**Background**

A hire firm rents disinfection machines to hospitals, schools and event halls. Strangers run them, bump them and wipe them down with harsh fluids, and each goes out again the next day. The firm needs a self-driving robot that fills wards, corridors and halls with disinfectant mist.

**Goals**

- Carry 16 litres of water-thin, mildly oxidising disinfectant. Put out at least 2.5 litres an hour, all round, from at least 1.3 m above the floor, as a mist too fine to wet the floor.
- Run for 4 hours on a charge, at 24 V and an average of 210 W.
- Travel at 0.7 m/s. With a full load, climb 1:12 ramps and cross 8 mm door sills.
- Turn on the spot within a 600 mm circle.
- Avoid obstacles and stair heads. An emergency stop must cut both drive and mist.
- Let one person empty and rinse it without tools. The firm's workshop must reach the parts that make the mist without removing the outer shells.

**Constraints**

- 200 units a year.
- At most 1650 mm high and 55 kg empty, to travel upright in a van.
- A 100 N pull at 1 m height, or a 20 N knock on the highest parts, must break nothing.
- No leak or overfill may reach electrical parts.
- It must charge on the firm's existing docks: two horizontal contacts 139 and 168 mm above the floor, the upper one positive, 29.4 V and 7 A, with an infrared beacon at 204 mm.
- A middle-priced professional machine: cost counts, but a unit off hire costs more.
- The maker is a small machine builder with sheet-metal and plastics shops. It can't pay for injection moulds, and two people assemble each unit with hand tools.

## Design

**What a night's work asks**

1. **Load.** I allow 47 kg empty and design for a brim-full tank of 19 kg, so 66 kg or 647 N. A 1:12 ramp takes 647 × 0.083 = 54 N, and rolling at an assumed 2% takes 13 N, so 67 N in all.

2. **Energy.** 4 h × 210 W = 840 Wh, which is a 24 V, 35 Ah battery. The dock refills it in 35 / 7 = 5 h at best.

**Fine mist from little power**

3. **Ultrasonic heads.** Pressure nozzles make coarser drops that wet the floor. Air nozzles need a compressor, with its noise and its share of the 210 W. Four 35 W ultrasonic heads take 140 W and make 4 × 0.7 = 2.8 l/h. They stand in a basin filled 42 mm deep.

4. **A straight way up.** A fan blows past a baffle over the heads, and the fog climbs a 90 mm PVC pipe to four arms. A mast at the edge would need a bent duct where condensate collects. On the robot's axis the pipe is straight, the arms slope back at 15°, and condensate returns to the basin.

**Sixteen litres above the basin**

5. **Tank on top.** A tank in the base would lower the centre of mass, but needs a pump and competes with the battery for room. On top it feeds by gravity. Even nearly empty, its outlet is 74 mm above the float valve. Through the 2.5 mm seat that gives 4.9 mm² × 0.6 × 1.2 m/s = 3.5 ml/s, or about 13 l/h before losses in mesh, tube and float valve. The price is a higher centre of mass.

6. **A U round the column.** The mast rises through a 108 mm wide column, so the tank has a 114 mm slot. A spring bolt holds it. Pull the bolt, lift the tank 40 mm and slide it forward. Its floor falls 2.5° to a flat ring with the outlet flush in it. Four pegs with 0.5 mm of play take the side loads, so the valved coupling takes none. Full, the tank is a 22 kg lift, so a PVC siphon hose with a hand bulb, not in the model yet, is to come with each robot. With the strainer out, it reaches down the filler to the flat ring. At an assumed 1 m/s its 12 mm bore carries 113 mm² × 1 m/s = 0.11 l/s, which empties a brim-full tank of 19 litres in about 2.8 minutes and leaves some 3 kg to lift. A tap would stand out where the tank gets bumped.

7. **Reaching the heads.** With the tank off, a 90 mm neck opens over the heads. They unscrew upward from one common plate under the basin, and no shell comes off.

**Ramps, sills and turning room**

8. **Two driven wheels on the centre line, four casters.** Steered wheels can't turn the robot on the spot as simply. Hub motors of 5 N m on 170 mm tyres pull 2 × 5 / 0.085 = 118 N against 67 N. At 90 rpm they give 0.80 m/s. Solid polyurethane tyres can't puncture.

9. **Each wheel sprung.** A rigid wheel between casters loses its grip in a dip. Here a milled aluminium slider runs on two 12 mm posts, with 10 mm of travel each way.
   - Two springs of 3.43 N/mm, shortened from 106 to 87 mm, press with 130 N. With about 4 kg of wheel and slider, each tyre carries 168 N.
   - The ramp needs friction of 67 / 336 = 0.20, and up to 67 / 233 = 0.29 at its foot, where the wheels droop 7.5 mm.
   - With both wheels on an 8 mm sill the tyres carry 2 × (168 + 55) = 446 N, just under the empty weight of 461 N. Much stiffer springs would lift an empty robot off its casters.
   - Climbing that sill takes 168 N × 36 mm = 6 N m a wheel, against a 12 N m peak, and friction of 0.47. A front caster meets it first: if it bore all 311 N that the drive wheels leave, it would need 311 × 23.2 / 29.5 = 244 N of push, against 282 N at peak torque, and friction of 244 / 336 = 0.73.

10. **Axle.** Half the full weight, doubled for shock, is 650 N at 36 mm from the clamp. On the 14 mm flats (section modulus 390 mm³) that gives 60 MPa, far under the 500 MPa or more at which quenched and tempered 42CrMo4 yields.

**Liquid over electronics**

11. **Several barriers.** Nearly all the electronics sit below the basin, so each fault has its own stop.
    - The feed valve is shut by its spring, and the upper float shuts it at 57 mm.
    - A float valve shuts at 62 mm without power, and a standpipe overflows at 70 mm.
    - A drip tray under the whole basin and the feed valves drains through a hose below the chassis. A hood covers the mist board.

12. **Materials.** HDPE, PVC, PP and FKM meet the liquid. The main exceptions are the ABS drip tray, the basin's foam gasket, the feed valve's 316 plunger, and some 316 screws and rivet nuts.

**Frame and knocks**

13. **Decks on pillars.** A welded frame would need a jig and straightening. Three laser-cut steel decks and one of aluminium are joined by turned pillars. The 6.2 kg battery lies between the wheels and slides out through a front hatch.

14. **Column.** It is welded from 2 mm aluminium. The 100 N pull acts 457 mm above the tank deck: 46 N m, or about 300 N on each of two M6 screws 76 mm from the other pair; even in soft stainless steel one bears over 3 kN. A 20 N knock at an arm's tip gives 20 × 184 / 2498 = 1.5 MPa at its root, where rigid PVC bears some 45 MPa.

**Seeing, stopping and wiring**

15. **Sensors.** A lidar looks out of a slot in the base, clear of the mast. Four rangers and a depth camera face forward. Drop sensors see the floor 85 mm beyond the casters. Over unseen floor the robot creeps at 0.15 m/s. Braking with 4 N m a wheel gives 94 N / 66 kg = 1.4 m/s², which stops it in 8 mm after the sensor's delay.

16. **Stop.** One contact drops the relay that feeds drives and mist. The other opens the motor driver's enable loop. The button sits on the column just under the screen, 820 mm above the floor; in the base, at 313 mm, a standing person would have to stoop for it. A sealed plate carries it with its nut, so that both come off from outside.

17. **Cables.** None runs outside, apart from short lengths of the drop sensors' and motors' leads under the base plate. Motor leads leave through the hollow axles with a loop for the springs, and the leads of screen and stop button climb inside the column. Leads from the basin's lid hang down before they enter the hood, so drops fall off.

18. **Bought.** Motor kits, bearings, linear bushes, casters, battery, motor driver, computer, touch panel, sensors, heads, valves, fan, siphon hose, seals and screws.

**Making 200 a year without injection moulds**

- Skirt, cap and tier: vacuum-formed 3 mm ABS in female tools, with 1° of draft; openings routed.
- Basin and tray: vacuum formed over male tools, with 3° and 5° of draft.
- Tank: rotationally moulded HDPE, 4 mm wall, the way to a hollow U in one piece; fittings spin welded.
- Decks, column and brackets: laser cut, some bent.
- Wheel parts, pillars and round PVC fittings: turned.
- Small housings, hood and grille: nylon powder prints, with no tools to pay for.
- Gaskets: cut from sheet.

**Assembly**

1. Put casters, battery rails, pillars and posts on the base plate.
2. Lower the sliders, clamp in the hub motors and add the springs.
3. Fit the mid deck, which compresses the springs, then computer and power board.
4. Lower the skirt; fit top deck, tray, mist board and cap.
5. Screw the column to the tank deck, hang the leak-tested basin under it, and lower that unit.
6. Fit hood, rubber seal, tier, stop button and screen.
7. Slide on the tank; push in mast and nozzle head.
8. Slide in the battery, close the hatch and test with water.

For service the tier slides up the column, then the cap, which bares the boards.

**Check against the brief**

- 16 litres: met, about 19 to the neck.
- 2.5 l/h: 2.8 at the heads; what leaves the arms, and its dryness, to be tested.
- Outlet height: met, 1.46 m.
- 4 h at 210 W: 4.0 h when new, with no reserve; to be tested. Worn to 80%, the usual end of a pack's life, it gives 3.2 h: missed. It needs about 35 / 0.8 = 44 Ah, whose room and mass have to be worked out.
- 0.7 m/s: met, 0.80.
- 1:12 ramp: met for climbing in the dry, where polyurethane gives friction of about 0.5 against 0.29; wet grip to be tested.
- 8 mm sill: peak torque suffices; grip isn't shown, as 0.73 is more than polyurethane surely gives. The front casters' true load has to be worked out, and larger ones fitted if the tyres can't push them over; then grip, above all with a caster on the sill, is to be tested.
- 600 mm circle: met, about 520, set by the screen's corners.
- Height and mass: met, 1473 mm and an estimated 47 kg.
- 100 N pull: missed. The column's screws hold, but a full robot tips first, at an estimated 65 N sideways and 50 N over the rear quarters, and an empty one sooner. The other joints are to be tested. Even at the 55 kg limit (540 N) an empty one needs 100 / 540 = 185 mm from its centre of mass to every tipping line. So drive wheels and casters must all stand wider, with two casters at the rear and low ballast; whether that fits the 600 mm circle and still crosses the sill has to be worked out.
- 20 N knock: met at the arm's root; the cemented joint and the hub's push fit in the mast are to be tested.
- Obstacles and stairs: missed in part, as nothing feels a touch or looks to the rear; the rest is to be tested.
- Emergency stop: met, it cuts drive and mist.
- Emptying without tools: met once the siphon hose is supplied. It empties the tank, which then comes off by hand to be rinsed. The basin is rinsed through the neck, whose plug lifts out by hand, and drains on command over a floor drain. Its drain fitting stands 3.2 mm high in a 4 mm dip, so its lip lies 0.8 mm under the floor, and about 2 ml stays round it, besides what clings to the floor; on a flat floor it would hold back about 3 mm (0.1 litre). The drain valve lies along the tray's sump, as over the tray's floor it would have only 2 mm for that 4 mm drop.
- Access to the heads: met, 46 mm heads under a 90 mm neck. The fan and converter lie inside the tier; the firm has yet to say whether it counts them, and if so they need hatches.
- Leaks: to be tested.
- Dock: contact heights, polarity and beacon met; charging at 29.4 V and 7 A to be tested.
- Resistance to the disinfectant: to be tested.
- Two people with hand tools: not shown; a trial build has to show it.
- Cost: not costed; parts and hours have to be priced before release.

**What else must change**

- There is no friction brake. A stopped robot creeps down a ramp and must be parked on the level. Both drive wheels need spring-applied brakes that hold a full robot on 1:12, with a hand release for pushing a dead one. Their room beside the hub motors and their share of the 210 W have to be worked out.
- There is no bumper or rear ranger, so it reverses only on to its dock. Soft switched bumpers on either side of the dock, whose width has to be measured, must cut the drives, and so must a break in the beacon's beam between them. Across the middle a bumper would meet the dock before the contacts, which stand under 2 mm proud.
- Overflow spares the electronics but ends on the floor. The hose needs a catch bottle, taken off when the basin is drained, with a float switch that shuts the feed by a valve of its own, stops the robot and calls staff; its size and place have to be worked out.

The model that follows has none of these changes yet, nor the wider stance and larger battery named in the check against the brief. All of them must be in it before anything is built for hire.

design.py (build123d, millimetres) builds the pieces and their assembly, and ends with product, the parts list, where each made piece names the folder of its shop programs. Part 1 of 4:

FILE: design.py
"""Self-driving mist disinfection robot. It drives toward +y; the screen faces the rear, -y."""

import functools
import math

from build123d import *


# Shells: vacuum-formed ABS
WALL, SHELL_EDGE, SHELL_DRAFT = 3, 5, 1
SKIRT_R, SEAM_Z, SKIRT_SIDE_Z, SKIRT_END_Z = 222, 272, 62, 86
SKIRT_STEP_Y = (-95, -55)  # the hem rises here, so that the rear caster swings under it
SKIRT_NOSE_Y = (155, 115)  # and here for the front casters
CAP_R, CAP_Z, SEAM_GAP = 221.5, 362, 0.5
SLOT_Z, SLOT_END_Y = 322, -66  # the lidar looks out under the cap
LINER_T, LINER_R = 1, (193, 218)
TIER_R, TIER_Z = 214.5, 547
FLANGE_R, SHELL_SCREW_R = 196, 203  # tier and cap slide up past the boards for service
SKIRT_SCREW_ANGLES, CAP_SCREW_ANGLES = (55, 125, 207, 245, 295, 333), range(0, 360, 60)
TIER_SCREW_R, TIER_SCREW_ANGLES = 165, (0, 65, 115, 180, 235, 305)
AIR_SLOT, AIR_SLOT_Z = (100, 6), range(400, 470, 12)  # air inlet in the tier's front
GRILLE, FILTER, GRILLE_Z, GRILLE_SCREW_DZ = (124, 104, 8), (110, 78, 6), 430, 46  # a filter mat in front of it
MAT_T, MAT_R, MAT_LIP = 1, 209, 0.4  # a rubber sheet under the tier's top grips all that passes through it
HEM_SEAL_R, FOAM_T, FOAM_GAP = (211, 217), 2, 1.4  # a foam strip under the tier's hem; foam seals, free and squeezed

# Fittings in the base
SWITCH_Z, SWITCH_SIDE, SWITCH_SEAT_Y = 234, 44, -219
BEACON_Z, BEACON_D = 204, 12
CONTACT_Z, CONTACT_SIZE, CONTACT_R = (139, 168), (96, 11), 225.5
CONTACT_BACK_Y, CONTACT_SCREW_X = -212, 18
TERMINAL_WINDOW, RING_LUG, WAVE_WASHER_T = (24, 10), (0.8, -8, 12), 0.5  # the lug's thickness, and its barrel's place and length
PANEL_W, PANEL_Z, PANEL_BACK_Y = 110, (126, 262), -206
SERVICE_ANGLE, SERVICE_Z, SERVICE_SIZE = -45, 201, (32, 80)  # from the rear centre line
SERVICE_FLOOR_Y, SERVICE_SEAT_Y, SERVICE_SCREW_DZ, NAIL_NOTCH = -205, -219.5, 32, (2, 14)
FITTING_PLAY, BOND_LINE = 0.4, 0.1
SONAR_ANGLES, SONAR_Z, SONAR_D = (45, 77, 103, 135), 180, 18  # the middle pair sits in the hatch
HATCH_WINDOW, HATCH_Z, HATCH_GAP, HATCH_CORNER = (200, 160), 183, 1, 6  # in the skirt's front
LUG, LUG_ANGLE, LUG_DZ, LUG_SCREW_X = (36, 30, 6.5), 27, 55, 10
CAMERA_Y, CAMERA_SIZE, CAMERA_SLOT, CAMERA_SCREW_X = 195, (90, 25, 25), (72, 14), 22.5
DROP_R, DROP_ANGLES, DROP_SLANT = 204, (70, 110, 250, 290), 30  # drop sensors under the base plate see the floor 85 beyond the casters
DROP_SCREW_X, DROP_LEAD_X, DROP_EAR_T, DROP_LEAD_Z = 13, 32, 3, -8

# Frame
BASE_Z, BASE_T, BASE_R = 100, 5, 218
EDGE_BREAK = 0.3  # chamfer on the base plate's rim and open holes, and on the column's upper rim
DECK_T, DECK_R = 4, 212
TANK_DECK_T, TANK_DECK_R = 6, 208
FLOOR_Z, MID_Z, TOP_Z, TANK_DECK_Z = BASE_Z + BASE_T, SEAM_Z - WALL, CAP_Z - WALL, TIER_Z - WALL - MAT_T  # upper faces
PILLAR_D, PILLAR_THREAD = 20, 16
CLEAR = {3: 3.4, 4: 4.5, 5: 5.5, 6: 6.6}
PITCH = {3: 0.5, 4: 0.7, 5: 0.8, 6: 1, 8: 1.25}


def four(x, y, about=(0, 0)):
    return [(about[0] + i * x, about[1] + k * y) for k in (-1, 1) for i in (-1, 1)]


def two(x, y):
    return [(-x, y), (x, y)]


def polar(r, angles):
    return [(r * math.cos(math.radians(a)), r * math.sin(math.radians(a))) for a in angles]


LOWER_PILLARS, UPPER_PILLARS, TIER_PILLARS = two(125, -120) + two(153, 105), two(40, 55) + two(150, -75), four(146, 105)
CABLE_HOLES, MIST_HOLE, CABLE_HOLE_D = two(87, 12), (123, -63), 28  # in the mid deck; in the top deck, under the hood
MID_NOTCH, SERVICE_NOTCH, SONAR_NOTCH, TOP_NOTCH = (124, -154), (64, -186), (28, -201), (100, -160)  # width, inner edge
COVER, COVER_LAP_R, NOTCH_SCREWS = (132, -154.5, 6), 204, two(58, -168)  # over the top deck's notch: width, front edge, thickness
COLUMN_LEADS, BUSH_HOLE, BUSH_BOSS, BUSH_SQUEEZE = two(19, -181), 20, (27, 8), 2  # sealing grommets in that cover
WHEEL_NOTCH, LEG_NOTCH = (129, 92), (72, 26)  # inner edge, half length
HOSE_HOLE, HOSE_HOLE_D = (-90, -90), 18
LIDAR_Y, LIDAR_SCREWS = 150, four(20, 20)
BULKHEAD_T, BULKHEAD_Y, BULKHEAD_X, BULKHEAD_WING = 1.5, 100, 35, 169  # the wings run back at 45 degrees
BULKHEAD_TAB, BULKHEAD_TAB_AT, BULKHEAD_GAP, BULKHEAD_PLAY = 16, 115, 0.4, 0.6
BATTERY, BATTERY_PAD, PAD_SQUEEZE = (140, 250, 120), (80, 110, 8), 2.5
STRAP_T, STRAP_W, STRAP_FOOT, STRAP_EAR, STRAP_PLAY = 2, 90, 25, (60, 28), 0.5
STRAP_H = BATTERY[2] + BATTERY_PAD[2] - PAD_SQUEEZE + STRAP_T
STRAP_SCREWS = four(36, BATTERY[1] / 2 + 15)  # from below: battery and strap then slide out through the hatch
RAIL_T, RAIL_PLAY, RAIL_W, RAIL_WAIST, RAIL_HOOK, RAIL_FRONT = 8, 0.5, 16, 6, (20, 12), 115  # they guide the battery and stop it over its screws
RAIL_SCREWS = [(79, -128), (79, 75)]
DRIVER, DRIVER_AT, DRIVER_SCREWS = (96, 130, 27), (0, -30), four(30, 71)  # it hangs under the mid deck
COMPUTER, COMPUTER_AT, COMPUTER_SCREWS = (96, 110, 40), (-60, -80), four(35, 61)
CONVERTER, CONVERTER_AT, CONVERTER_SCREWS = (50, 90, 30), (-161, 0), four(15, 51)
EAR_T, PORT = 4.5, 4  # mounting ears and keyed sockets of the bought boxes
DRIVER_SOCKETS = [((1, 0), -36.5, 12, 16), ((1, 0), -49, 8, 20), ((-1, 0), -38, 12, 16), ((1, 0), 4, 20, 16), ((-1, 0), 4, 20, 16)]  # supply, enable, CAN, motors
COMPUTER_SOCKETS = [((1, 0), 18, 14, 29), ((0, 1), -21, 12, 21), ((0, 1), 0, 14, 16), ((0, 1), 15, 14, 29), ((0, -1), 6, 14, 20), ((1, 0), -40, 16, 29),
                    ((0, 1), 17, 14, 14), ((0, -1), 23, 12, 16)]  # supply, CAN, USB, sound, Ethernet, drop sensors
SPEAKERS, SPEAKER_SCREW_X, SOUND_HOLE_D, SOUND_HOLE_R = two(82, -162), 25, 6, 12
SOUND_HOLES = [(x + dx, y + dy) for x, y in SPEAKERS for dx, dy in [(0, 0), *polar(SOUND_HOLE_R, range(0, 360, 60))]]
PCB_T, STANDOFF_L, STANDOFF_HOLE, CLINCH_HOLE = 1.6, 10, 4.2, {5: 6.4}
POWER_BOARD, POWER_AT = (110, 140), (56, -80)
POWER_SCREWS = four(50, 65) + two(50, 0)
POWER_PLUGS = {"battery": (33.6, -58), "drive": (33.6, 20), "spray": (7, 29), "dock": (-35.5, -61), "charger": (-18.5, -61), "pack": (-5.5, -61),
               "stop": (-22, -34), "receiver": (-10, -34), "computer": (-48, 18), "screen": (-48, -14), "bus": (33, 46), "interlock": (-40, 47)}
SONAR_PLUGS = [(33 - 13 * k, 62) for k in range(len(SONAR_ANGLES))]
MIST_BOARD, MIST_AT, MIST_SCREWS = (70, 110), (142, 10), four(30, 50)
MIST_PLUGS = {"supply": (-24, 20), "converter": (26, 29), "bus": (-29, -14), "fan": (-19, -47), "drain": (-8.5, -47), "feed": (2, -47), "level": (16, -47)}
HOOD, HOOD_AT, HOOD_WALL, HOOD_CORNER, HOOD_SCREWS = (77, 156, 57), (142, -5), 1.6, 14, [(187, -23), (187, 13)]
HOOD_SLOTS = [((104, -30), (8, 24), 45), ((104, 39), (8, 12), 49)]  # for the leads: place, size, height
TRAY_X, TRAY_Y, TRAY_CORNERS = (-134, 102), (-153, 191), (67, 67, 82, 110)  # its rim, outside the basin's flange and the feed valve
TRAY_H, TRAY_T, TRAY_DRAFT, TRAY_FALL, TRAY_FLAT, TRAY_DOME = 28, 2, 5, 2, 60, (16, 4.5)  # radius and height of the domes over two screws
SUMP, SUMP_AT, SUMP_CORNER, SUMP_PLAY = (152, 36, 18), (-30, 6), 12, 2  # it hangs through the top deck
TRAY_OUTLET, TRAY_HOLE, OUTLET_COLLAR, TRAY_TAIL, HOSE_D = (-88, SUMP_AT[1]), 16, (22, 4), (12, 9, 22), 14  # the tail takes a 14 x 11 hose
CLIP_T, CLIP_W, CLIP_FOOT, CLIP_LAP, CLIP_SCREW_X, CLIP_H = 1.5, 14, 18, 7, 11, TRAY_H + 0.2

# Drive wheel: z runs outward from the middle of the tyre
TRACK, TYRE_D, TYRE_W, RIM_D = 330, 170, 46, 144
AXLE_Z = TYRE_D / 2
RIM_BORE, RIM_FLOOR, RIM_BOSS_D, RIM_BOSS_END = 124, 18, 50, 32
COVER_T, COVER_SPIGOT, COVER_BOSS_END, COVER_SCREW_R = 5, 3, -33, 67
COVER_FACE = -TYRE_W / 2 + COVER_SPIGOT
COVER_SCREWS = polar(COVER_SCREW_R, range(0, 360, 60))
BEARING_BORE, BEARING_D, BEARING_W, BEARING_RELIEF, COVER_BORE = 17, 35, 10, 29, 18  # 6003-2RS; the cover closes round the axle in front of the bearing's seal
BEARING_SEAT, JOURNAL_D, END_FLOAT = BEARING_D - 0.02, BEARING_BORE - 0.012, 0.2  # N7 and g6: the turning rings are pressed in, the standing ones slide on, with end float at the collar
AXLE_END, AXLE_FLAT_FROM, AXLE_FLATS, AXLE_BORE = -68, -36, 14, 8
AXLE_COLLAR_D, STATOR_SEAT_D, STATOR_SEAT_FROM, LEAD_HOLE_Z, LEAD_HOLE_D = 22, 20, -8, -15, AXLE_BORE
KEY, KEY_Z, KEY_DEPTH = (6, 6, 16), 4, 3.5  # DIN 6885 A
STATOR_D, STACK, SLOTS, MAGNETS, AIR_GAP = 109, (-6, 14), 27, 30, 0.5
HALL_BOARD_D, HALL_BOARD_BORE, HALL_BOARD_Z, HALL_SCREWS = 106, 40, -12, polar(26, (30, 150, 270))
ENCODER_RING, HALL_PLUG = (84, 72, 4.5), (0, 29)

# Suspension: each drive wheel is sprung on its own
SLIDER_T, SLIDER_L, SLIDER_LEG, SLIDER_WINDOW = 30, 132, 44, (56, 33)
SLIDER_X = TRACK / 2 + AXLE_FLAT_FROM - SLIDER_T / 2
POST_D, POST_Y, TRAVEL = 12, 48, 10
POST_SEAT = (POST_D + 0.02, 2)  # bored in base plate and mid deck, at the bushes' centres
BUSH_D, BUSH_L, BUFFER = 21, 57, (20, 3)  # LM12LUU
SLIDER_Z = FLOOR_Z + BUFFER[1] + TRAVEL - AXLE_Z  # its underside, above the axle
AXLE_SLOT, CLAMP_GAP, CLAMP_T, CLAMP_SCREWS = BEARING_BORE + 0.2, 0.4, 15, four(8, 15.5)
GUIDE_D, GUIDE_BORE, GUIDE_FLANGE = 20, POST_D + 0.2, (30, 3)
SPRING_D, SPRING_WIRE, SPRING_COILS, SPRING_FREE = 28, 2.5, 7, 106  # two press each tyre down through its whole travel, and steady the body sideways
SPRING_Z = AXLE_Z + SLIDER_Z + BUSH_L
SPRING_L = MID_Z - DECK_T - GUIDE_FLANGE[1] - SPRING_Z
GUIDE_L = SPRING_L - TRAVEL - BUFFER[1]
POSTS = four(SLIDER_X, POST_Y)

# Casters
CASTER_D, CASTER_RIM, CASTER_W, CASTER_TRAIL, CASTER_PLATE, CASTER_HOLES = 75, 63, 24, 25, (66, 3), four(25, 25)
CASTER_R, CASTER_ANGLES, CASTER_SWIVELS = 184, (270, 131, 49, 90), (90, 0, 0, 0)

# Atomizer
LID_Z, LID_T = 490, 10
GASKET_T, GASKET, GASKET_GROOVE, GASKET_DEPTH = 3, (6.5, 12.5), (6, 13), 2  # closed-cell foam in a groove of the lid; its edges, from the basin's inside
RING_T, RING_EDGE = 2, 7  # the backing ring under the flange
LID_TOP = LID_Z + LID_T
BASIN, BASIN_Y, BASIN_CORNERS, BASIN_DEPTH, BASIN_DRAFT, BASIN_FLANGE = (150, 290), 19, (40, 40, 55, 55), 98, 3, 23
BASIN_FLOOR = LID_Z - BASIN_DEPTH
WORK_LEVEL, OVERFILL_LEVEL, OVERFLOW_LEVEL = 42, 57, 70  # above its floor
BASIN_SCREWS = [(0, -143), *two(68, -133), *two(92, -56), *two(92, 17), *two(92, 90), *two(66, 164), (0, 181)]
LID_SPACERS, LID_EAR = two(118, -58) + two(118, 84), 28
HEADS_AT, HEAD_THREAD, HEAD_PITCH, HEAD_TAIL = (0, 106), 32, 1.5, (16, 22)  # under the access neck, through which a pin key unscrews them one by one
HEADS, HEAD_PLATE = four(24, 24, HEADS_AT), (92, 92, 8)
SEAL_T, SEAL_GAP = 1.5, 1.2  # flat seals, free and squeezed
DRAIN_AT, OVERFLOW_AT, DRAIN_THREAD, SPOUT_L = (24, SUMP_AT[1]), (-45, SUMP_AT[1]), 21, 38  # G1/2; both spouts end down in the tray's sump
DIP = (36, 4)  # in the basin's floor: its diameter and depth sink the drain fitting's lip below the floor
FAN_AT, FAN, FAN_SCREWS, FAN_HOLE = (0, -96), (60, 25), four(25, 25), 57  # 60 mm fan frame
GUARD_T, LEVEL_AT = 1.5, (57, 66)  # beside the heads, so that it reads their depth on a ramp too
PLATE_T = 2
BAFFLE_Y, BAFFLE, BAFFLE_SCREWS = -50.5, (138, 38, 17), two(50, -61)  # width, depth, flange
SPLASH, SPLASH_FLANGE, SPLASH_SCREWS = (98, 100, 20), 18, four(58, 30)
FLOAT_Y, FLOAT_DEPTH, FLOAT_THREAD, FLOAT_STEM = -72, 17, 12, 24  # in the basin's left wall: it shuts at a level of 62, whatever the feed valve does
FLOAT_SEAT, FLOAT_HINGE, FLOAT_SWING = 14, (17, -9), 15
SUNK_Z = TIER_Z - 0.5  # all that comes up through the tier ends here, under the tank
FEED_AT, FEED_THREAD, FEED_PITCH, FEED_NOSE = (-116, 10), 16, 1.5, (18, 22)
FEED_SOCKET_D, FEED_MOUTH, FEED_FLANGE, FEED_BODY_D, FEED_SCREWS = 54, 46, (76, 10), 36, polar(32, range(45, 360, 90))
LIP_SEAL, LIP_SEAL_Z, FEED_BORE, MESH_Z, MESH_T = (30, 7), -10, 22, -22, 2  # heights from the tank deck's underside; the coupling has 2 of play all round
FEED_END, GLAND, GLAND_CORD = -35, (22, 1.5), 2  # the valve stops on the socket's face, and squeezes its O-ring by a quarter
FEED_Z = TANK_DECK_Z - TANK_DECK_T
VALVE_Z = FEED_Z + FEED_END
VALVE_AXIS_Z, VALVE_SEAT, VALVE_LIFT, PLUNGER = -20, (2.5, 3), 2, (8, 30)  # the seat's bore and place
VALVE_OUTLET, TUBE_D = (28, -31), 6
NECK_AT, NECK_D, NECK_HOLE, NECK_BORE = (0, 111), 100, 96, 90  # a hand's way to the atomizer heads, under the tank
PLUG_SPIGOT, PLUG_T, PLUG_RECESS, PLUG_GRIP, PLUG_SEAL_Z = 20, 2, (64, -16), (74, -2), -8
NECK_H = SUNK_Z - PLUG_T - LID_TOP

# Tank: rotationally moulded HDPE, for 16 litres; it holds 19 up to its neck
TANK_R, TANK_H, TANK_SLOT, TANK_WALL, TANK_DRAFT = 194, 255, 114, 4, 0.5
TANK_CORNER, TANK_EDGE = 8, 6
GUTTER_R, TANK_FALL = (94, 138), 2.5  # its floor falls to a flat ring, on which it rests and in which the outlet lies
FEET, FOOT, FOOT_SHANK, FOOT_TIP, FOOT_HOLE = four(83, 87), (30, 35), 12, 20, 16  # pegs, longer than the coupling
FOOT_PLAY, CUP_D, CUP_COLLAR, CUP_FLOOR = 1, 37, 41, 3  # their cups in the tank deck take all side loads
LATCH_AT, LATCH_HOLES, BOLT_D, BOLT_Z, BOLT_OUT, BOLT_TRAVEL, BOLT_HOLE = (66, -15), [(28, -14), (28, 14)], 8, 10, 18, 10, 12  # a spring bolt into the column
FILLER_AT, FILLER_HOLE, FILLER_FLANGE, FILLER_L, FILLER_THREAD, FILLER_PITCH = (0, 125), 74, (88, 4), 22, 64, 2
FILLER_LEDGE, FILLER_BORE, FILLER_CAP, FILLER_CAP_L = -14, 54, (80, 9), 13
CAP_RELIEF, CAP_HOLLOW, CAP_VENT = (3, 4), (50, 4), 2
OUTLET_HOLE, OUTLET_FLANGE = 30, (42, 5)
COUPLING_Z = TIER_Z - OUTLET_FLANGE[1] - SEAL_GAP
HANDLES, HANDLE_HOLES, HANDLE_SEAT, RIVET_HOLE = two(128, 22), [(0, -75), (0, 75)], 4, 7  # in line with its centre of mass

# Column and screen
COLUMN_W, COLUMN_FACE_Y, COLUMN_T, COLUMN_BEND, COLUMN_LEG = 108, -200, 2, 4, 22
COLUMN_TOP = 990
STOP_Z, STOP_PLATE, STOP_HOLE, STOP_SCREWS = 820, (88, 56, 4), 22.3, two(34, 0)  # panel hole to IEC 60947-5-1; the mushroom stands proud, for the palm
STOP_Y, STOP_WAY, STOP_GASKET, STOP_GROOVE = COLUMN_FACE_Y - STOP_PLATE[2], 38, (50, 42), (51, 41)  # the nut passes the column's hole; under the plate the tier can still slide up for service
STOP_LEAD_X = 7  # the stop leads' place in the notch bushes, beside the screen's
COLUMN_H = COLUMN_TOP - TANK_DECK_Z
COLUMN_SCREWS, COLUMN_WINDOW, FOOT_END_Y, WELD_GAP, WEDGE_PLAY = four(38, 56, (0, -126)), (48, 100, -140), -58, 0.1, 0.2
SCREEN, SCREEN_CORNER, SCREEN_WINDOW, SCREEN_TILT, SCREEN_FACE = (230, 156, 32), 20, (184, 108), 30, (-200, 954)
SCREEN_WALL, SCREEN_SPLIT, DISPLAY = 2.5, 16, (196, 122, 14)
SCREEN_SCREWS, BEZEL_SCREWS, SCREEN_CABLE_HOLE = four(32, 30), four(104, 45), 22
SCREEN_RIM, SPLIT_GASKET, SPLIT_GROOVE, WEEP_HOLES = (7, 4), (2, 5), (1.7, 5.3), two(60, 6)  # the gasket's and its groove's edges, from the outside
TILT = math.radians(SCREEN_TILT)
SCREEN_BACK = (SCREEN_FACE[0] + SCREEN[2] * math.cos(TILT), SCREEN_FACE[1] - SCREEN[2] * math.sin(TILT))

# Mast and nozzle head: PVC
MAST_D, MAST_WALL, HUB_Z, HUB_H = 90, 3, 1381, 65
SOCKET_D, SOCKET_H, SOCKET_DEPTH, SOCKET_BORE, PIPE_PLAY = 102, 45, 40, 80, 0.5
MAST_Z = LID_TOP + SOCKET_H - SOCKET_DEPTH
COLLAR_D, COLLAR_H, COLLAR_HOLE, COLLAR_SPIGOT = 106, 14, 96, 6
HUB_SPIGOT, HUB_BORE, HUB_ROOF = 30, 50, 6
CORD, GROOVE_W, GROOVE_DEPTH = 2.5, 3.4, 2.15  # O-rings, squeezed by a seventh and fitted with silicone grease
HUB_CORD, HUB_GROOVE_W, HUB_GROOVE_DEPTH, HUB_PLAY = 3.5, 4.8, 3, 0.8  # a thicker one, as the pipe's bore strays by 0.6
MAST_SEAL_Z, HUB_SEAL_Z = 33, -16
ARMS, ARM_RISE, ARM_Z, ARM_ROOT_D, ARM_TIP_D, ARM_L = 4, 15, 20, 32, 28, 190
ARM_SEAT, ARM_SPIGOT, ARM_BORE, ARM_WAY_END = 36, 18, 22, 15
GLUE_PLAY = 0.1

LOW = (Align.CENTER, Align.CENTER, Align.MIN)
CUT = Mode.SUBTRACT
CENTRE = [(0, 0)]
REAR = Plane.XZ  # its normal points to the rear


# Features that many pieces share

def rod(d, z0, z1, at=CENTRE, mode=Mode.ADD, on=Plane.XY):
    with Locations(*[on.location * Location((x, y, z0)) for x, y in at]):
        Cylinder(d / 2, z1 - z0, align=LOW, mode=mode)


def bore(d, z0, z1, at=CENTRE, on=Plane.XY):
    rod(d, z0, z1, at, CUT, on)


def slab(size, z0, z1, r=0, at=CENTRE, mode=Mode.ADD, on=Plane.XY):
    """A block with round corners, standing on a plane."""
    with BuildSketch(on.offset(z0), mode=Mode.PRIVATE) as plan:
        with Locations(*at):
            if 2 * r == min(size[:2]):
                SlotOverall(max(size[:2]), 2 * r, rotation=90 * (size[1] > size[0]))
            elif r:
                RectangleRounded(size[0], size[1], r)
            else:
                Rectangle(size[0], size[1])
    extrude(plan.sketch, amount=z1 - z0, dir=on.z_dir, mode=mode)


def tap_depth(d, thread):
    """How deep a blind tapped hole is drilled."""
    return thread + round(3 * PITCH[d] + 0.4)


def tapped(d, thread, at=CENTRE, on=Plane.XY):
    """Blind threads that go into the plane, against its normal."""
    bore(d, -thread, 0, at, on)
    bore(d - PITCH[d], -tap_depth(d, thread), 0, at, on)


def countersunk(d, t, at=CENTRE, on=Plane.XY):
    """Holes for ISO 10642 heads, flush with the plane."""
    with Locations(*[on.location * Location((x, y, 0)) for x, y in at]):
        CounterSinkHole(CLEAR[d] / 2, 1.12 * d, t + 1, 90)


def turned(*points):
    """The half section of a round piece, from (diameter, z) corners; a third number chamfers a corner."""
    with BuildSketch(Plane.XZ, mode=Mode.PRIVATE) as half:
        corners = [Vector(p[0] / 2, p[1]) for p in points]
        outline = []
        for k, (corner, point) in enumerate(zip(corners, points)):
            sides = (corners[k - 1], corners[(k + 1) % len(corners)])
            outline += [corner + (side - corner).normalized() * point[2] for side in sides] if point[2:] else [corner]
        Polygon(*outline, align=None)
    return half.sketch


def bent(points, t, r, on=Plane.XY):
    """The section of a bent sheet: one face runs through the points, and the metal lies to its left."""
    with BuildSketch(on, mode=Mode.PRIVATE) as section:
        face = [Vector(p) for p in points]
        ways = [(b - a).normalized() for a, b in zip(face, face[1:])]
        lefts = [Vector(-w.Y, w.X) for w in [ways[0], *ways, ways[-1]]]
        other = [p + (a + b) * (t / (1 + a.dot(b))) for p, a, b in zip(face, lefts, lefts[1:])]
        Polygon(*face, *other[::-1], align=None)
        for k in range(1, len(face) - 1):
            inner, outer = (other[k], face[k]) if ways[k - 1].cross(ways[k]).Z > 0 else (face[k], other[k])
            fillet(section.vertices().sort_by_distance(inner)[0], r)
            fillet(section.vertices().sort_by_distance(outer)[0], r + t)
    return section.sketch


def notch(width, edge, angle=0):
    """A notch in the rear rim of a deck's sketch."""
    with Locations(Rot(0, 0, angle) * Pos(0, edge - 40)):
        RectangleRounded(width, 80, 8, mode=CUT)


def holes(d, at):
    with Locations(*at):
        Circle(d / 2, mode=CUT)


def shifted(points, by):
    return [(x + by[0], y + by[1]) for x, y in points]


def plan_of(place):
    return tuple(place.position)[:2]


def cornered(xs, ys, radii, more=0):
    """A rectangle with a radius of its own at each corner, from the rear left by the rear right; grown all round."""
    (x0, x1), (y0, y1) = ((low - more, high + more) for low, high in (xs, ys))
    corners = [(x0, y0), (x1, y0), (x1, y1), (x0, y1)]
    with BuildSketch(mode=Mode.PRIVATE) as plan:
        Polygon(*corners, align=None)
        for corner, r in zip(corners, radii):
            fillet(plan.vertices().sort_by_distance(corner)[0], r + more)
    return plan.sketch


def slope(angle):
    return math.tan(math.radians(angle))


def shell_r(r, top, z):
    """The outside radius of a formed shell at a height."""
    return r + (top - z) * math.tan(math.radians(SHELL_DRAFT))


@functools.cache
def drum(r, top, bottom, inset=0):
    """The skin of a formed shell, or a face that lies inside it."""
    with BuildPart() as body:
        with BuildSketch(Plane.XZ) as half:
            Polygon((0, bottom), (shell_r(r, top, bottom) - inset, bottom), (shell_r(r, top, top - inset) - inset, top - inset), (0, top - inset), align=None)
            fillet(half.vertices().group_by(Axis.Y)[-1].sort_by(Axis.X)[-1], SHELL_EDGE - inset)
        revolve(axis=Axis.Z)
    return body.part.rotate(Axis.Z, 90)


SKIRT, CAP, TIER = (SKIRT_R, SEAM_Z, SKIRT_SIDE_Z), (CAP_R, CAP_Z, SEAM_Z + SEAM_GAP), (TIER_R, TIER_Z, CAP_Z + FOAM_GAP)
SKIRT_SCREWS, CAP_SCREWS = polar(SHELL_SCREW_R, SKIRT_SCREW_ANGLES), polar(SHELL_SCREW_R, CAP_SCREW_ANGLES)
TIER_SCREWS = polar(TIER_SCREW_R, TIER_SCREW_ANGLES)
SERVICE = REAR.rotated((0, 0, SERVICE_ANGLE))
SONARS = [REAR.rotated((0, 0, a + 90)) for a in SONAR_ANGLES]
SKIRT_SONARS, HATCH_SONARS = SONARS[::3], SONARS[1:3]
HATCH_R, HATCH_H = shell_r(SKIRT_R, SEAM_Z, HATCH_Z), HATCH_WINDOW[1] - 2 * HATCH_GAP
HATCH_ANGLE = math.degrees(math.asin((HATCH_WINDOW[0] / 2 - HATCH_GAP) / HATCH_R))
HATCH_PLANE = Plane(Pos(0, HATCH_R, HATCH_Z) * Rot(SHELL_DRAFT, 0, 0) * Pos(0, -HATCH_R, 0))
LUGS = [Rot(0, 0, k * LUG_ANGLE) * Pos(0, shell_r(SKIRT_R, SEAM_Z, z) - WALL, z) * Rot(SHELL_DRAFT - 90, 0, 0) * Rot(0, 0, 90 - 90 * k)
        for z in (HATCH_Z - LUG_DZ, HATCH_Z + LUG_DZ) for k in (-1, 1)]
LUG_SCREW = Pos(0, 0, WALL - HATCH_R) * Rot(0, math.degrees(LUG_SCREW_X / HATCH_R), 0) * Pos(0, 0, HATCH_R - BOND_LINE)
HATCH_SCREWS = [lug * LUG_SCREW for lug in LUGS]
GRILLE_SCREWS = [Pos(0, shell_r(TIER_R, TIER_Z, z), z) * Rot(SHELL_DRAFT - 90, 0, 0) for z in (GRILLE_Z - GRILLE_SCREW_DZ, GRILLE_Z + GRILLE_SCREW_DZ)]
CAMERA_Z = TOP_Z - DECK_T - CAMERA_SIZE[2] / 2
SWITCH_WINDOW = (SWITCH_SIDE + 2 * FITTING_PLAY,) * 2
CONTACT_WINDOW = tuple(v + 2 * FITTING_PLAY for v in CONTACT_SIZE)
COLUMN_WAY = (COLUMN_W + 2, COLUMN_FACE_Y - 1, COLUMN_BEND + COLUMN_T + 1)
TIER_WAYS = [(FEED_SOCKET_D + 2, FEED_AT), (NECK_D + 3, NECK_AT)] + [(CUP_COLLAR + 2, at) for at in FEET]


def column_plan(width, face_y, corner):
    """The column's outline: round about the mast, square at the screen's side."""
    with BuildSketch(mode=Mode.PRIVATE) as plan:
        Circle(width / 2)
        Rectangle(width, -face_y, align=(Align.CENTER, Align.MAX))
        if corner:
            fillet(plan.vertices().group_by(Axis.Y)[0], corner)
    return plan.sketch


# Shells and what sits in them

def make_skirt():
    with BuildPart() as skirt:
        add(drum(*SKIRT))
        add(drum(*SKIRT, WALL), mode=CUT)
        bore(2 * FLANGE_R, MID_Z - 1, SEAM_Z)
        bore(CLEAR[4], MID_Z - 1, SEAM_Z, SKIRT_SCREWS)
        with BuildSketch(Plane.YZ):
            Polygon((-250, SKIRT_SIDE_Z), (SKIRT_STEP_Y[1], SKIRT_SIDE_Z), (SKIRT_STEP_Y[0], SKIRT_END_Z), (-250, SKIRT_END_Z), align=None)
            Polygon((250, SKIRT_END_Z), (SKIRT_NOSE_Y[0], SKIRT_END_Z), (SKIRT_NOSE_Y[1], SKIRT_SIDE_Z), (250, SKIRT_SIDE_Z), align=None)
        extrude(amount=250, both=True, mode=CUT)
        slab(SWITCH_WINDOW, 205, 230, 3.5, [(0, SWITCH_Z)], CUT, REAR)
        slab(CONTACT_WINDOW, 205, 230, 3.5, [(0, z) for z in CONTACT_Z], CUT, REAR)
        bore(BEACON_D + FITTING_PLAY, 205, 230, [(0, BEACON_Z)], REAR)
        slab(SERVICE_SIZE, 205, 230, 4, [(0, SERVICE_Z)], CUT, SERVICE)
        slab(HATCH_WINDOW, -230, -180, 5, [(0, HATCH_Z)], CUT, REAR)
        for side in SKIRT_SONARS:
            bore(SONAR_D, 205, 230, [(0, SONAR_Z)], side)
    return skirt.part


def make_hatch():
    """A curved sheet that leans with the skirt"""
    with BuildPart() as hatch:
        with BuildSketch(HATCH_PLANE):
            Circle(HATCH_R)
            Circle(HATCH_R - WALL, mode=CUT)
            Polygon((0, 0), *polar(2 * HATCH_R, (90 - HATCH_ANGLE, 90 + HATCH_ANGLE)), align=None, mode=Mode.INTERSECT)
        extrude(amount=HATCH_H / 2, both=True)
        fillet(hatch.edges().sort_by(SortBy.LENGTH)[:4], HATCH_CORNER)
        for side in HATCH_SONARS:
            bore(SONAR_D, 205, 230, [(0, SONAR_Z)], side)
        for screw in HATCH_SCREWS:
            countersunk(3, WALL, on=Plane(screw))
            bore(6.72, 0, 1, on=Plane(screw))
    return hatch.part


def make_hatch_lug():
    """Bonded inside the skirt, whose inner face is z = 0; it holds an insert"""
    r = HATCH_R - WALL
    with BuildPart() as lug:
        slab(LUG, -LUG[2], 0, 3)
        rod(2 * r, -LUG[1], LUG[1], [(0, -r - BOND_LINE)], Mode.INTERSECT, REAR)
        bore(4, -WALL - LUG[2] - 1, 0, on=Plane(LUG_SCREW))
    return lug.part


def make_base_cap():
    with BuildPart() as cap:
        add(drum(*CAP))
        add(drum(*CAP, WALL), mode=CUT)
        bore(2 * FLANGE_R, TOP_Z - 1, CAP_Z)
        bore(CLEAR[4], TOP_Z - 1, CAP_Z, CAP_SCREWS)
        slab((500, 400), SEAM_Z, SLOT_Z, at=[(0, SLOT_END_Y + 200)], mode=CUT)
        slab(CAMERA_SLOT, -230, -205, CAMERA_SLOT[1] / 2, [(0, CAMERA_Z)], CUT, REAR)
    return cap.part


def make_slot_liner():
    """Matt black floor of the lidar slot, against stray reflections."""
    with BuildPart() as liner:
        with BuildSketch():
            Circle(LINER_R[1])
            Circle(LINER_R[0], mode=CUT)
            split(bisect_by=Plane.XZ.offset(-SLOT_END_Y - 1), keep=Keep.BOTTOM)
            holes(9, [p for p in SKIRT_SCREWS if p[1] > SLOT_END_Y])
        extrude(amount=LINER_T)
    return liner.part


def make_tier():
    with BuildPart() as tier:
        add(drum(*TIER))
        add(drum(*TIER, WALL), mode=CUT)
        extrude(Pos(0, 0, TIER_Z) * column_plan(*COLUMN_WAY), amount=-WALL - 1, mode=CUT)
        for d, at in TIER_WAYS:
            bore(d, TANK_DECK_Z, TIER_Z, [at])
        countersunk(3, WALL, TIER_SCREWS, Plane.XY.offset(TIER_Z))
        slab(AIR_SLOT, -230, -195, AIR_SLOT[1] / 2, [(0, z) for z in AIR_SLOT_Z], CUT, REAR)
        for screw in GRILLE_SCREWS:
            bore(2.2, -WALL - 1, 1, on=Plane(screw))
    return tier.part


def on_tier(size, corner):
    """A pad that lies on the tier's front."""
    with BuildPart() as pad:
        slab(size, -240, -190, corner, [(0, GRILLE_Z)], on=REAR)
        add(drum(*TIER, -size[2]), mode=Mode.INTERSECT)
        add(drum(*TIER), mode=CUT)
    return pad.part


def make_air_grille():
    """Holds the filter mat over the air inlet"""
    pocket = on_tier(FILTER, 3)
    with BuildPart() as grille:
        add(on_tier(GRILLE, 8))
        add(pocket, mode=CUT)
        slab(AIR_SLOT, -240, -190, AIR_SLOT[1] / 2, [(0, z) for z in AIR_SLOT_Z], CUT, REAR)
        for screw in GRILLE_SCREWS:
            bore(CLEAR[3], -1, GRILLE[2] + 1, on=Plane(screw))
    return grille.part


def make_deck_seal():
    """Keeps what is spilt on the tier out of it"""
    with BuildPart() as mat:
        with BuildSketch():
            Circle(MAT_R)
            add(column_plan(COLUMN_W - 2 * MAT_LIP, COLUMN_FACE_Y + MAT_LIP, COLUMN_BEND + COLUMN_T - MAT_LIP), mode=CUT)
            holes(FEED_SOCKET_D - 2 * MAT_LIP, [FEED_AT])
            holes(NECK_D - 2 * MAT_LIP, [NECK_AT])
            holes(CUP_COLLAR - 2 * MAT_LIP, FEET)
            holes(CLEAR[3], TIER_SCREWS)
        extrude(amount=MAT_T)
    return mat.part


def make_rear_panel():
    """Insulating block behind the skirt for contacts, dock receiver and master switch"""
    back, middle = -PANEL_BACK_Y, sum(PANEL_Z) / 2
    with BuildPart() as panel:
        slab((PANEL_W, PANEL_Z[1] - PANEL_Z[0]), back, 230, 8, [(0, middle)], on=REAR)
        add(drum(*SKIRT, WALL + BOND_LINE), mode=Mode.INTERSECT)
        slab(CONTACT_WINDOW, -CONTACT_BACK_Y, 230, 3, [(0, z) for z in CONTACT_Z], CUT, REAR)
        bore(CLEAR[4], back, 230, [p for z in CONTACT_Z for p in two(CONTACT_SCREW_X, z)], REAR)
        slab(TERMINAL_WINDOW, back, 230, 3, [(0, z) for z in CONTACT_Z], CUT, REAR)
        bore(BEACON_D + GLUE_PLAY, back, 230, [(0, BEACON_Z)], REAR)
        slab(SWITCH_WINDOW, -SWITCH_SEAT_Y - 1, 230, 3, [(0, SWITCH_Z)], CUT, REAR)
        bore(30.5, back, 230, [(0, SWITCH_Z)], REAR)
        slab((20, 66), back + 3, 230, 4, two(38, middle + 26), CUT, REAR)
    return panel.part


def make_contact():
    """Charging contact: a brass bar whose face follows the skirt. Two screws hold it; the middle one clamps the lead's lug, metal on metal."""
    with BuildPart() as contact:
        slab(CONTACT_SIZE, -CONTACT_BACK_Y, 230, 3.5, on=REAR)
        rod(2 * CONTACT_R, -10, 10, mode=Mode.INTERSECT)
        tapped(4, 8, CENTRE + two(CONTACT_SCREW_X, 0), Plane((0, CONTACT_BACK_Y, 0), (1, 0, 0), (0, 1, 0)))
    return contact.part


def make_service_box():
    """Pocket for the cable charger's socket, bonded behind the service window"""
    wide, high = SERVICE_SIZE
    at, floor, seat = [(0, SERVICE_Z)], -SERVICE_FLOOR_Y, -SERVICE_SEAT_Y
    with BuildPart() as box:
        slab((wide + 20, high + 20), 214, 230, 8, at, on=REAR)
        slab((wide + 2, high + 2), floor - 3, 230, 5, at, on=REAR)
        add(drum(*SKIRT, WALL + BOND_LINE), mode=Mode.INTERSECT)
        slab(SERVICE_SIZE, seat, 230, 4, at, CUT, REAR)
        slab((wide - 4, high - 32), floor, 230, 4, at, CUT, REAR)
        bore(16.2, floor - 3, floor, at, REAR)
        bore(4, seat - 8, seat, [(0, SERVICE_Z + k * SERVICE_SCREW_DZ) for k in (-1, 1)], REAR)
    return box.part


SERVICE_HEAD = -SERVICE_SEAT_Y + 3


def make_service_cover():
    screws = [(0, SERVICE_Z + k * SERVICE_SCREW_DZ) for k in (-1, 1)]
    with BuildPart() as cover:
        slab([v - 2 * FITTING_PLAY for v in SERVICE_SIZE], -SERVICE_SEAT_Y, 230, 3.6, [(0, SERVICE_Z)], on=REAR)
        add(drum(*SKIRT), mode=Mode.INTERSECT)
        countersunk(3, 3, screws, REAR.offset(SERVICE_HEAD))
        bore(6.72, SERVICE_HEAD, 230, screws, REAR)
        edge, (deep, long) = [(SERVICE_SIZE[0] / 2 - FITTING_PLAY, SERVICE_Z)], NAIL_NOTCH
        slab((2 * deep, long), -SERVICE_SEAT_Y, 230, 1, edge, CUT, REAR)  # a finger nail goes in here
        slab((5 * deep, long), -SERVICE_SEAT_Y, 1.5 - SERVICE_SEAT_Y, 1, edge, CUT, REAR)  # and hooks behind it
    return cover.part


# Frame

def make_base_plate():
    with BuildPart() as plate:
        with BuildSketch():
            Circle(BASE_R)
            with Locations(*two(WHEEL_NOTCH[0] + 50, 0)):
                RectangleRounded(100, 2 * WHEEL_NOTCH[1], 6, mode=CUT)
            with Locations(*two(LEG_NOTCH[0] + 50, 0)):
                RectangleRounded(100, 2 * LEG_NOTCH[1], 6, mode=CUT)
            holes(CLEAR[6], LOWER_PILLARS + POSTS + STRAP_SCREWS)
            holes(5, CASTER_SCREWS)
            holes(4, BASE_M4)
            holes(3, BASE_M3)
            holes(AXLE_BORE, DROP_HOLES)
            holes(SOUND_HOLE_D, SOUND_HOLES)
            holes(HOSE_HOLE_D, [HOSE_HOLE])
        extrude(amount=BASE_T)
        bore(POST_SEAT[0], BASE_T - POST_SEAT[1], BASE_T, POSTS)
    return plate.part


CASTERS = [Rot(0, 0, angle) * Pos(CASTER_R, 0, BASE_Z) for angle in CASTER_ANGLES]
CASTER_SCREWS = [plan_of(caster * Pos(p)) for caster in CASTERS for p in CASTER_HOLES]
SPEAKER_SCREWS = [p for at in SPEAKERS for p in shifted(two(SPEAKER_SCREW_X, 0), at)]
BASE_M4 = [p for at in RAIL_SCREWS for p in two(*at)]
DROPS = [Rot(0, 0, angle - 90) * Pos(0, DROP_R, BASE_Z) for angle in DROP_ANGLES]
DROP_SIDES = [math.copysign(1, drop.position.X * drop.position.Y) for drop in DROPS]  # each lead leaves away from the battery's way
DROP_SCREWS = [plan_of(drop * Pos(p)) for drop in DROPS for p in two(DROP_SCREW_X, 0)]
DROP_HOLES = [plan_of(drop * Pos(k * DROP_LEAD_X, 0)) for drop, k in zip(DROPS, DROP_SIDES)]
BASE_M3 = SPEAKER_SCREWS + DROP_SCREWS
TRAY_ARCS = [(TRAY_X[i] + (1 - 2 * i) * r, TRAY_Y[k] + (1 - 2 * k) * r, r) for (i, k), r in zip(((0, 0), (1, 0), (1, 1), (0, 1)), TRAY_CORNERS)]
CLIPS = [Pos(x, y, TOP_Z) * Rot(0, 0, angle) * Pos(r + FITTING_PLAY, 0) for (x, y, r), angle in zip(TRAY_ARCS, (215, 315, 10))]
CLIPS.append(Pos(TRAY_X[0] - FITTING_PLAY, 70, TOP_Z) * Rot(0, 0, 180))
CLIP_SCREWS = [plan_of(clip * Pos(CLIP_SCREW_X, 0)) for clip in CLIPS]
CAMERA_SCREWS = two(CAMERA_SCREW_X, CAMERA_Y - 8)
MID_M4 = SKIRT_SCREWS + shifted(COMPUTER_SCREWS, COMPUTER_AT) + shifted(DRIVER_SCREWS, DRIVER_AT)
TOP_M4 = CAP_SCREWS + shifted(CONVERTER_SCREWS, CONVERTER_AT) + HOOD_SCREWS + CLIP_SCREWS + NOTCH_SCREWS
WINGS = [Pos(k * BULKHEAD_X, BULKHEAD_Y) * Rot(0, 0, -45 * k) for k in (-1, 1)]  # each wing's rear face, from its root


def bulkhead_slots():
    with Locations(*[wing * Pos(k * BULKHEAD_TAB_AT, BULKHEAD_T / 2) for wing, k in zip(WINGS, (-1, 1))]):
        Rectangle(BULKHEAD_TAB + 2 * BULKHEAD_PLAY, 3, mode=CUT)


def make_mid_deck():
    with BuildPart() as deck:
        with BuildSketch():
            Circle(DECK_R)
            notch(*MID_NOTCH)
            notch(*SERVICE_NOTCH, SERVICE_ANGLE)
            for angle in SONAR_ANGLES[::3]:
                notch(*SONAR_NOTCH, angle + 90)
            holes(CLEAR[6], LOWER_PILLARS + POSTS + UPPER_PILLARS)
            holes(4, MID_M4)
            holes(CLEAR[3], shifted(LIDAR_SCREWS, (0, LIDAR_Y)))
            holes(STANDOFF_HOLE, shifted(POWER_SCREWS, POWER_AT))
            holes(CABLE_HOLE_D, CABLE_HOLES)
            bulkhead_slots()
        extrude(amount=DECK_T)
        bore(POST_SEAT[0], 0, POST_SEAT[1], POSTS)
    return deck.part

def make_top_deck():
    with BuildPart() as deck:
        with BuildSketch():
            Circle(DECK_R)
            notch(*TOP_NOTCH)
            holes(CLEAR[6], UPPER_PILLARS + TIER_PILLARS)
            holes(4, TOP_M4)
            holes(CLEAR[3], CAMERA_SCREWS)
            holes(STANDOFF_HOLE, shifted(MIST_SCREWS, MIST_AT))
            holes(CABLE_HOLE_D, [MIST_HOLE])
            with Locations(SUMP_AT):
                RectangleRounded(SUMP[0] + 2 * SUMP_PLAY, SUMP[1] + 2 * SUMP_PLAY, SUMP_CORNER + SUMP_PLAY, mode=CUT)
            bulkhead_slots()
        extrude(amount=DECK_T)
    return deck.part


def make_notch_cover():
    """Shuts the notch by which the column's leads come up with their plugs, so that the fan draws only through the filter and no drip gets below; z = 0 is the top of the deck"""
    (wide, front, t), (boss, high) = COVER, BUSH_BOSS
    with BuildPart() as cover:
        slab((wide, 80), 0, t, 4, [(0, front - 40)])
        rod(2 * (FLANGE_R - FITTING_PLAY), 0, t, mode=Mode.INTERSECT)
        slab((wide, 80), WALL, t, 4, [(0, front - 40)])  # laps the cap's flange
        rod(2 * COVER_LAP_R, 0, t, mode=Mode.INTERSECT)
        rod(boss, t, high, COLUMN_LEADS)
        bore(BUSH_HOLE, 0, high, COLUMN_LEADS)
        bore(CLEAR[4], 0, t, NOTCH_SCREWS)
    return cover.part


def column_window():
    with Locations((0, COLUMN_WINDOW[2])):
        RectangleRounded(*COLUMN_WINDOW[:2], 10, mode=CUT)


def make_tank_deck():
    with BuildPart() as deck:
        with BuildSketch():
            Circle(TANK_DECK_R)
            holes(SOCKET_D + 2, CENTRE)
            holes(NECK_D + 2, [NECK_AT])
            holes(FEED_SOCKET_D + FITTING_PLAY, [FEED_AT])
            holes(CUP_D + 2 * GLUE_PLAY, FEET)
            holes(CLEAR[6], COLUMN_SCREWS)
            holes(3, TIER_SCREWS)
            column_window()
        extrude(amount=TANK_DECK_T)
        countersunk(6, TANK_DECK_T, TIER_PILLARS + LID_SPACERS, Plane.XY.offset(TANK_DECK_T))
        countersunk(4, TANK_DECK_T, shifted(FEED_SCREWS, FEED_AT), Plane.XY.offset(TANK_DECK_T))
    return deck.part


def pillar(d, length, thread=PILLAR_THREAD):
    with BuildPart() as bar:
        revolve(turned((0, 0), (d, 0, 0.5), (d, length, 0.5), (0, length)), Axis.Z)
        if length > 3 * thread:
            tapped(6, thread, on=Plane.XY.offset(length))
            tapped(6, thread, on=Plane.XY.reverse())
        else:
            bore(6, 0, length)
    return bar.part


LOWER_L, UPPER_L = MID_Z - DECK_T - FLOOR_Z, TOP_Z - DECK_T - MID_Z
TIER_L, SPACER_L = TANK_DECK_Z - TANK_DECK_T - TOP_Z, TANK_DECK_Z - TANK_DECK_T - LID_TOP


def make_lower_pillar():
    return pillar(PILLAR_D, LOWER_L)


def make_upper_pillar():
    return pillar(PILLAR_D, UPPER_L)


def make_tier_pillar():
    return pillar(PILLAR_D, TIER_L)


def make_lid_spacer():
    return pillar(PILLAR_D, SPACER_L)


def make_guide_post():
    return pillar(POST_D, LOWER_L + 2 * POST_SEAT[1])


def make_bulkhead():
    """The black back wall of the lidar slot; its tabs stand in both decks."""
    tip = (BULKHEAD_X + BULKHEAD_WING, BULKHEAD_Y - BULKHEAD_WING)
    high, long = UPPER_L - BULKHEAD_GAP, BULKHEAD_WING * math.sqrt(2)
    with BuildPart() as wall:
        extrude(bent([(-tip[0], tip[1]), *two(BULKHEAD_X, BULKHEAD_Y), tip], BULKHEAD_T, BULKHEAD_T), amount=high, dir=(0, 0, 1))
        for wing, k in zip(WINGS, (-1, 1)):
            slab((BULKHEAD_TAB, BULKHEAD_T), -DECK_T, UPPER_L + DECK_T, at=[(k * BULKHEAD_TAB_AT, BULKHEAD_T / 2)], on=Plane(wing))
            slab((90, 10), 0, WALL + LINER_T + 1, at=[(k * long, 0)], mode=CUT, on=Plane(wing))  # clears the skirt's flange
        slab((14, 24), -BULKHEAD_Y - 5, -BULKHEAD_Y + 5, 5, mode=CUT, on=REAR)  # for the lidar's lead
        slab((14, 32), -BULKHEAD_Y - 5, -BULKHEAD_Y + 5, 5, [(0, high)], CUT, REAR)  # for the camera's lead
    return wall.part


def make_battery_strap():
    end, side = BATTERY[1] / 2 + STRAP_PLAY, BATTERY[0] / 2 + STRAP_PLAY
    under, toe = STRAP_H - STRAP_T, BATTERY[1] / 2 + STRAP_FOOT
    with BuildPart() as strap:
        hat = bent([(-toe, 0), (-end, 0), (-end, under), (end, under), (end, 0), (toe, 0)], STRAP_T, STRAP_T, Plane.YZ)
        extrude(hat, amount=STRAP_W / 2, both=True)
        ears = bent([(-side, STRAP_H - STRAP_EAR[1]), (-side, under), (side, under), (side, STRAP_H - STRAP_EAR[1])], STRAP_T, STRAP_T, Plane.XZ)
        extrude(ears, amount=STRAP_EAR[0] / 2, both=True)
        bore(CLINCH_HOLE[5], 0, STRAP_T, STRAP_SCREWS)
    return strap.part


def make_battery_pad():
    with BuildPart() as pad:
        slab(BATTERY_PAD, 0, BATTERY_PAD[2], 6)
    return pad.part


def make_battery_rail():
    """The right one; the left one is the same piece turned over."""
    side, end = BATTERY[0] / 2 + RAIL_PLAY, -BATTERY[1] / 2
    hook, rear, waist, outer = side - RAIL_HOOK[0], end - RAIL_HOOK[1], side + RAIL_WAIST, side + RAIL_W
    with BuildPart() as rail:
        with BuildSketch():
            Polygon((hook, rear), (outer, rear), (outer, end + 10), (waist, end + 20), (waist, 50), (outer, 60), (outer, RAIL_FRONT), (side + RAIL_W / 2, RAIL_FRONT),
                    (side, RAIL_FRONT - 25), (side, end), (hook, end), align=None)
            holes(CLEAR[4], RAIL_SCREWS)
        extrude(amount=RAIL_T)
    return rail.part


def make_board_hood():
    """Keeps drips off the mist board and the cable hole; it drops over the leads."""
    with BuildPart() as hood:
        slab(HOOD, 0, HOOD[2], HOOD_CORNER, [HOOD_AT])
        slab((20, 13), 0, EAR_T, 6.5, shifted(HOOD_SCREWS, (-3.5, 0)))
        slab([v - 2 * HOOD_WALL for v in HOOD], 0, HOOD[2] - HOOD_WALL, HOOD_CORNER - HOOD_WALL, [HOOD_AT], CUT)
        for at, size, high in HOOD_SLOTS:
            slab(size, 0, high, at=[at], mode=CUT)
        bore(CLEAR[4], 0, EAR_T, HOOD_SCREWS)
    return hood.part


def tray_form(inset=0, top=TRAY_H):
    """The drip tray's outside, or a face that lies inside it, up to a height. Its floor falls from both ends to the sump."""
    edge, reach = inset + (TRAY_H - inset) * slope(TRAY_DRAFT), 200
    flat = [SUMP_AT[1] + k * TRAY_FLAT / 2 for k in (-1, 1)]
    with BuildPart() as form:
        extrude(Pos(0, 0, inset) * cornered(TRAY_X, TRAY_Y, TRAY_CORNERS, -edge), amount=top - inset, taper=-TRAY_DRAFT)
        with BuildSketch(Plane.YZ) as side:
            rise = inset + reach * slope(TRAY_FALL)
            Polygon((flat[0] - reach, top), (flat[0] - reach, rise), (flat[0], inset), (flat[1], inset), (flat[1] + reach, rise), (flat[1] + reach, top), align=None)
            fillet(side.vertices().group_by(Axis.Y)[0], 100 - inset)
        extrude(amount=reach, both=True, mode=Mode.INTERSECT)
        floor = [face for face in form.faces() if face.normal_at().Z < -0.9]
        fillet([e for face in floor for e in face.edges() if sum(e in other.edges() for other in floor) == 1], 5 - inset)
        with BuildSketch(Plane.XY.offset(inset)):
            with Locations(SUMP_AT):
                RectangleRounded(SUMP[0] - 2 * inset, SUMP[1] - 2 * inset, SUMP_CORNER - inset)
        extrude(amount=-SUMP[2], taper=TRAY_DRAFT)
        fillet(form.faces().sort_by(Axis.Z)[0].edges(), 5 - inset)
        fillet(form.faces().filter_by(Plane.XY).sort_by(Axis.Z)[1].inner_wires()[0].edges(), 1.5 + inset)
        with Locations(*[(x, y, TRAY_DOME[1] - TRAY_DOME[0]) for x, y in UPPER_PILLARS[:2]]):
            Sphere(TRAY_DOME[0] + inset, mode=CUT)
    return form.part


def make_drip_tray():
    """Lies under the whole basin and the feed valve; leaks, overflow and drain all leave by its sump. Four clips hold it on the top deck."""
    with BuildPart() as tray:
        add(tray_form())
        add(tray_form(TRAY_T), mode=CUT)
        bore(TRAY_HOLE, -SUMP[2], TRAY_T + 1 - SUMP[2], [TRAY_OUTLET])
    return tray.part


def make_tray_clip():
    """Laps the tray's rim, which lies at x = 0."""
    with BuildPart() as clip:
        riser = CLIP_T  # its bend clears the rim's edge
        extrude(bent([(-CLIP_LAP, CLIP_H), (riser, CLIP_H), (riser, 0), (CLIP_FOOT, 0)], CLIP_T, CLIP_T, Plane.XZ), amount=CLIP_W / 2, both=True)
        bore(CLEAR[4], 0, CLIP_T, [(CLIP_SCREW_X, 0)])
    return clip.part


def make_tray_outlet():
    """z = 0 is the underside of the sump, in which it is bonded."""
    (tail, way, long), spigot, (collar, t) = TRAY_TAIL, TRAY_HOLE - GLUE_PLAY, OUTLET_COLLAR
    end = -t - long
    with BuildPart() as outlet:
        revolve(turned((way, end), (tail - 1.5, end), (tail, end + 5), (tail, -t), (collar, -t, 0.5), (collar, 0), (spigot, 0), (spigot, TRAY_T),
                       (spigot - 3, TRAY_T), (way, TRAY_T - 4)), Axis.Z)
    return outlet.part


def board(size, screws):
    with BuildPart() as pcb:
        slab(size, 0, PCB_T, 3)
        bore(3.2, 0, PCB_T, screws)
    return pcb.part


def make_power_board():
    return board(POWER_BOARD, POWER_SCREWS)


def make_mist_board():
    return board(MIST_BOARD, MIST_SCREWS)


# Suspension and hub motor

def make_slider():
    """Its origin lies on the wheel's axis."""
    foot, top = CLAMP_GAP - AXLE_FLATS / 2, SLIDER_Z + BUSH_L
    posts = [(0, -POST_Y), (0, POST_Y)]
    with BuildPart() as slider:
        slab((SLIDER_T, SLIDER_L), SLIDER_Z, top)
        slab((SLIDER_T, SLIDER_LEG), foot, SLIDER_Z)
        slab((SLIDER_T, AXLE_SLOT), foot, AXLE_FLATS / 2, mode=CUT)
        slab(SLIDER_WINDOW, -SLIDER_T, SLIDER_T, 7, [(0, SLIDER_Z + BUSH_L / 2)], CUT, Plane.YZ)
        bore(BUSH_D, SLIDER_Z, top, posts)
        chamfer(slider.edges().filter_by(GeomType.CIRCLE).group_by(Axis.Z)[-1], 0.4)
        tapped(5, 13, CLAMP_SCREWS, Plane.XY.offset(foot).reverse())
    return slider.part


def make_axle_cap():
    with BuildPart() as cap:
        slab((SLIDER_T, SLIDER_LEG + 4), 0, CLAMP_T, 3)
        bore(CLEAR[5], 0, CLAMP_T, CLAMP_SCREWS)
    return cap.part


def make_spring_guide():
    """Centres the spring, which holds it against the deck, and is the upper stop; z = 0 is the spring's seat."""
    d, t = GUIDE_FLANGE
    with BuildPart() as guide:
        revolve(turned((GUIDE_BORE, -GUIDE_L), (GUIDE_D, -GUIDE_L, 1), (GUIDE_D, 0), (d, 0), (d, t, 0.5), (GUIDE_BORE, t)), Axis.Z)
    return guide.part


def make_spring():
    with BuildPart() as spring:
        rod(SPRING_D, 0, SPRING_L)
        bore(SPRING_D - 2 * SPRING_WIRE, 0, SPRING_L)
    return spring.part


AXLE_TIP, JOURNAL_FROM = RIM_FLOOR + BEARING_W, COVER_FACE - BEARING_W - 1.5


def make_axle(stock=0):
    """stock: what is left on each side of the journals for grinding."""
    journal, shank = JOURNAL_D + 2 * stock, BEARING_BORE - 0.1
    with BuildPart() as axle:
        revolve(turned((0, AXLE_END), (shank, AXLE_END, 0.8), (shank, JOURNAL_FROM), (journal, JOURNAL_FROM + 1), (journal, COVER_FACE), (AXLE_COLLAR_D, COVER_FACE), (AXLE_COLLAR_D, STATOR_SEAT_FROM),
                       (STATOR_SEAT_D, STATOR_SEAT_FROM), (STATOR_SEAT_D, RIM_FLOOR, 0.4), (journal, RIM_FLOOR), (journal, AXLE_TIP, 0.8 + stock), (0, AXLE_TIP)), Axis.Z)
        bore(AXLE_BORE, AXLE_END, LEAD_HOLE_Z + LEAD_HOLE_D / 2 + 1)
        slab((30, 10), AXLE_END, AXLE_FLAT_FROM, at=[(0, k * (AXLE_FLATS / 2 + 5)) for k in (-1, 1)], mode=CUT)
        bore(LEAD_HOLE_D, -AXLE_COLLAR_D, 0, [(0, LEAD_HOLE_Z)], REAR)
        slab((KEY[0], KEY[2]), -STATOR_SEAT_D, KEY_DEPTH - STATOR_SEAT_D / 2, KEY[0] / 2, [(0, KEY_Z)], CUT, REAR)
    return axle.part


def make_rim():
    side, seat_end = TYRE_W / 2, RIM_FLOOR + BEARING_W
    with BuildPart() as rim:
        revolve(turned((RIM_BORE, -side, 0.5), (RIM_D, -side, 0.5), (RIM_D, side, 1), (RIM_BOSS_D + 16, side), (RIM_BOSS_D, RIM_BOSS_END), (0, RIM_BOSS_END),
                       (0, seat_end + 1), (BEARING_RELIEF, seat_end + 1), (BEARING_RELIEF, seat_end), (BEARING_SEAT, seat_end), (BEARING_SEAT, RIM_FLOOR, 0.5), (RIM_BORE, RIM_FLOOR)), Axis.Z)
        tapped(4, 9, COVER_SCREWS, Plane.XY.offset(-side).reverse())
    return rim.part
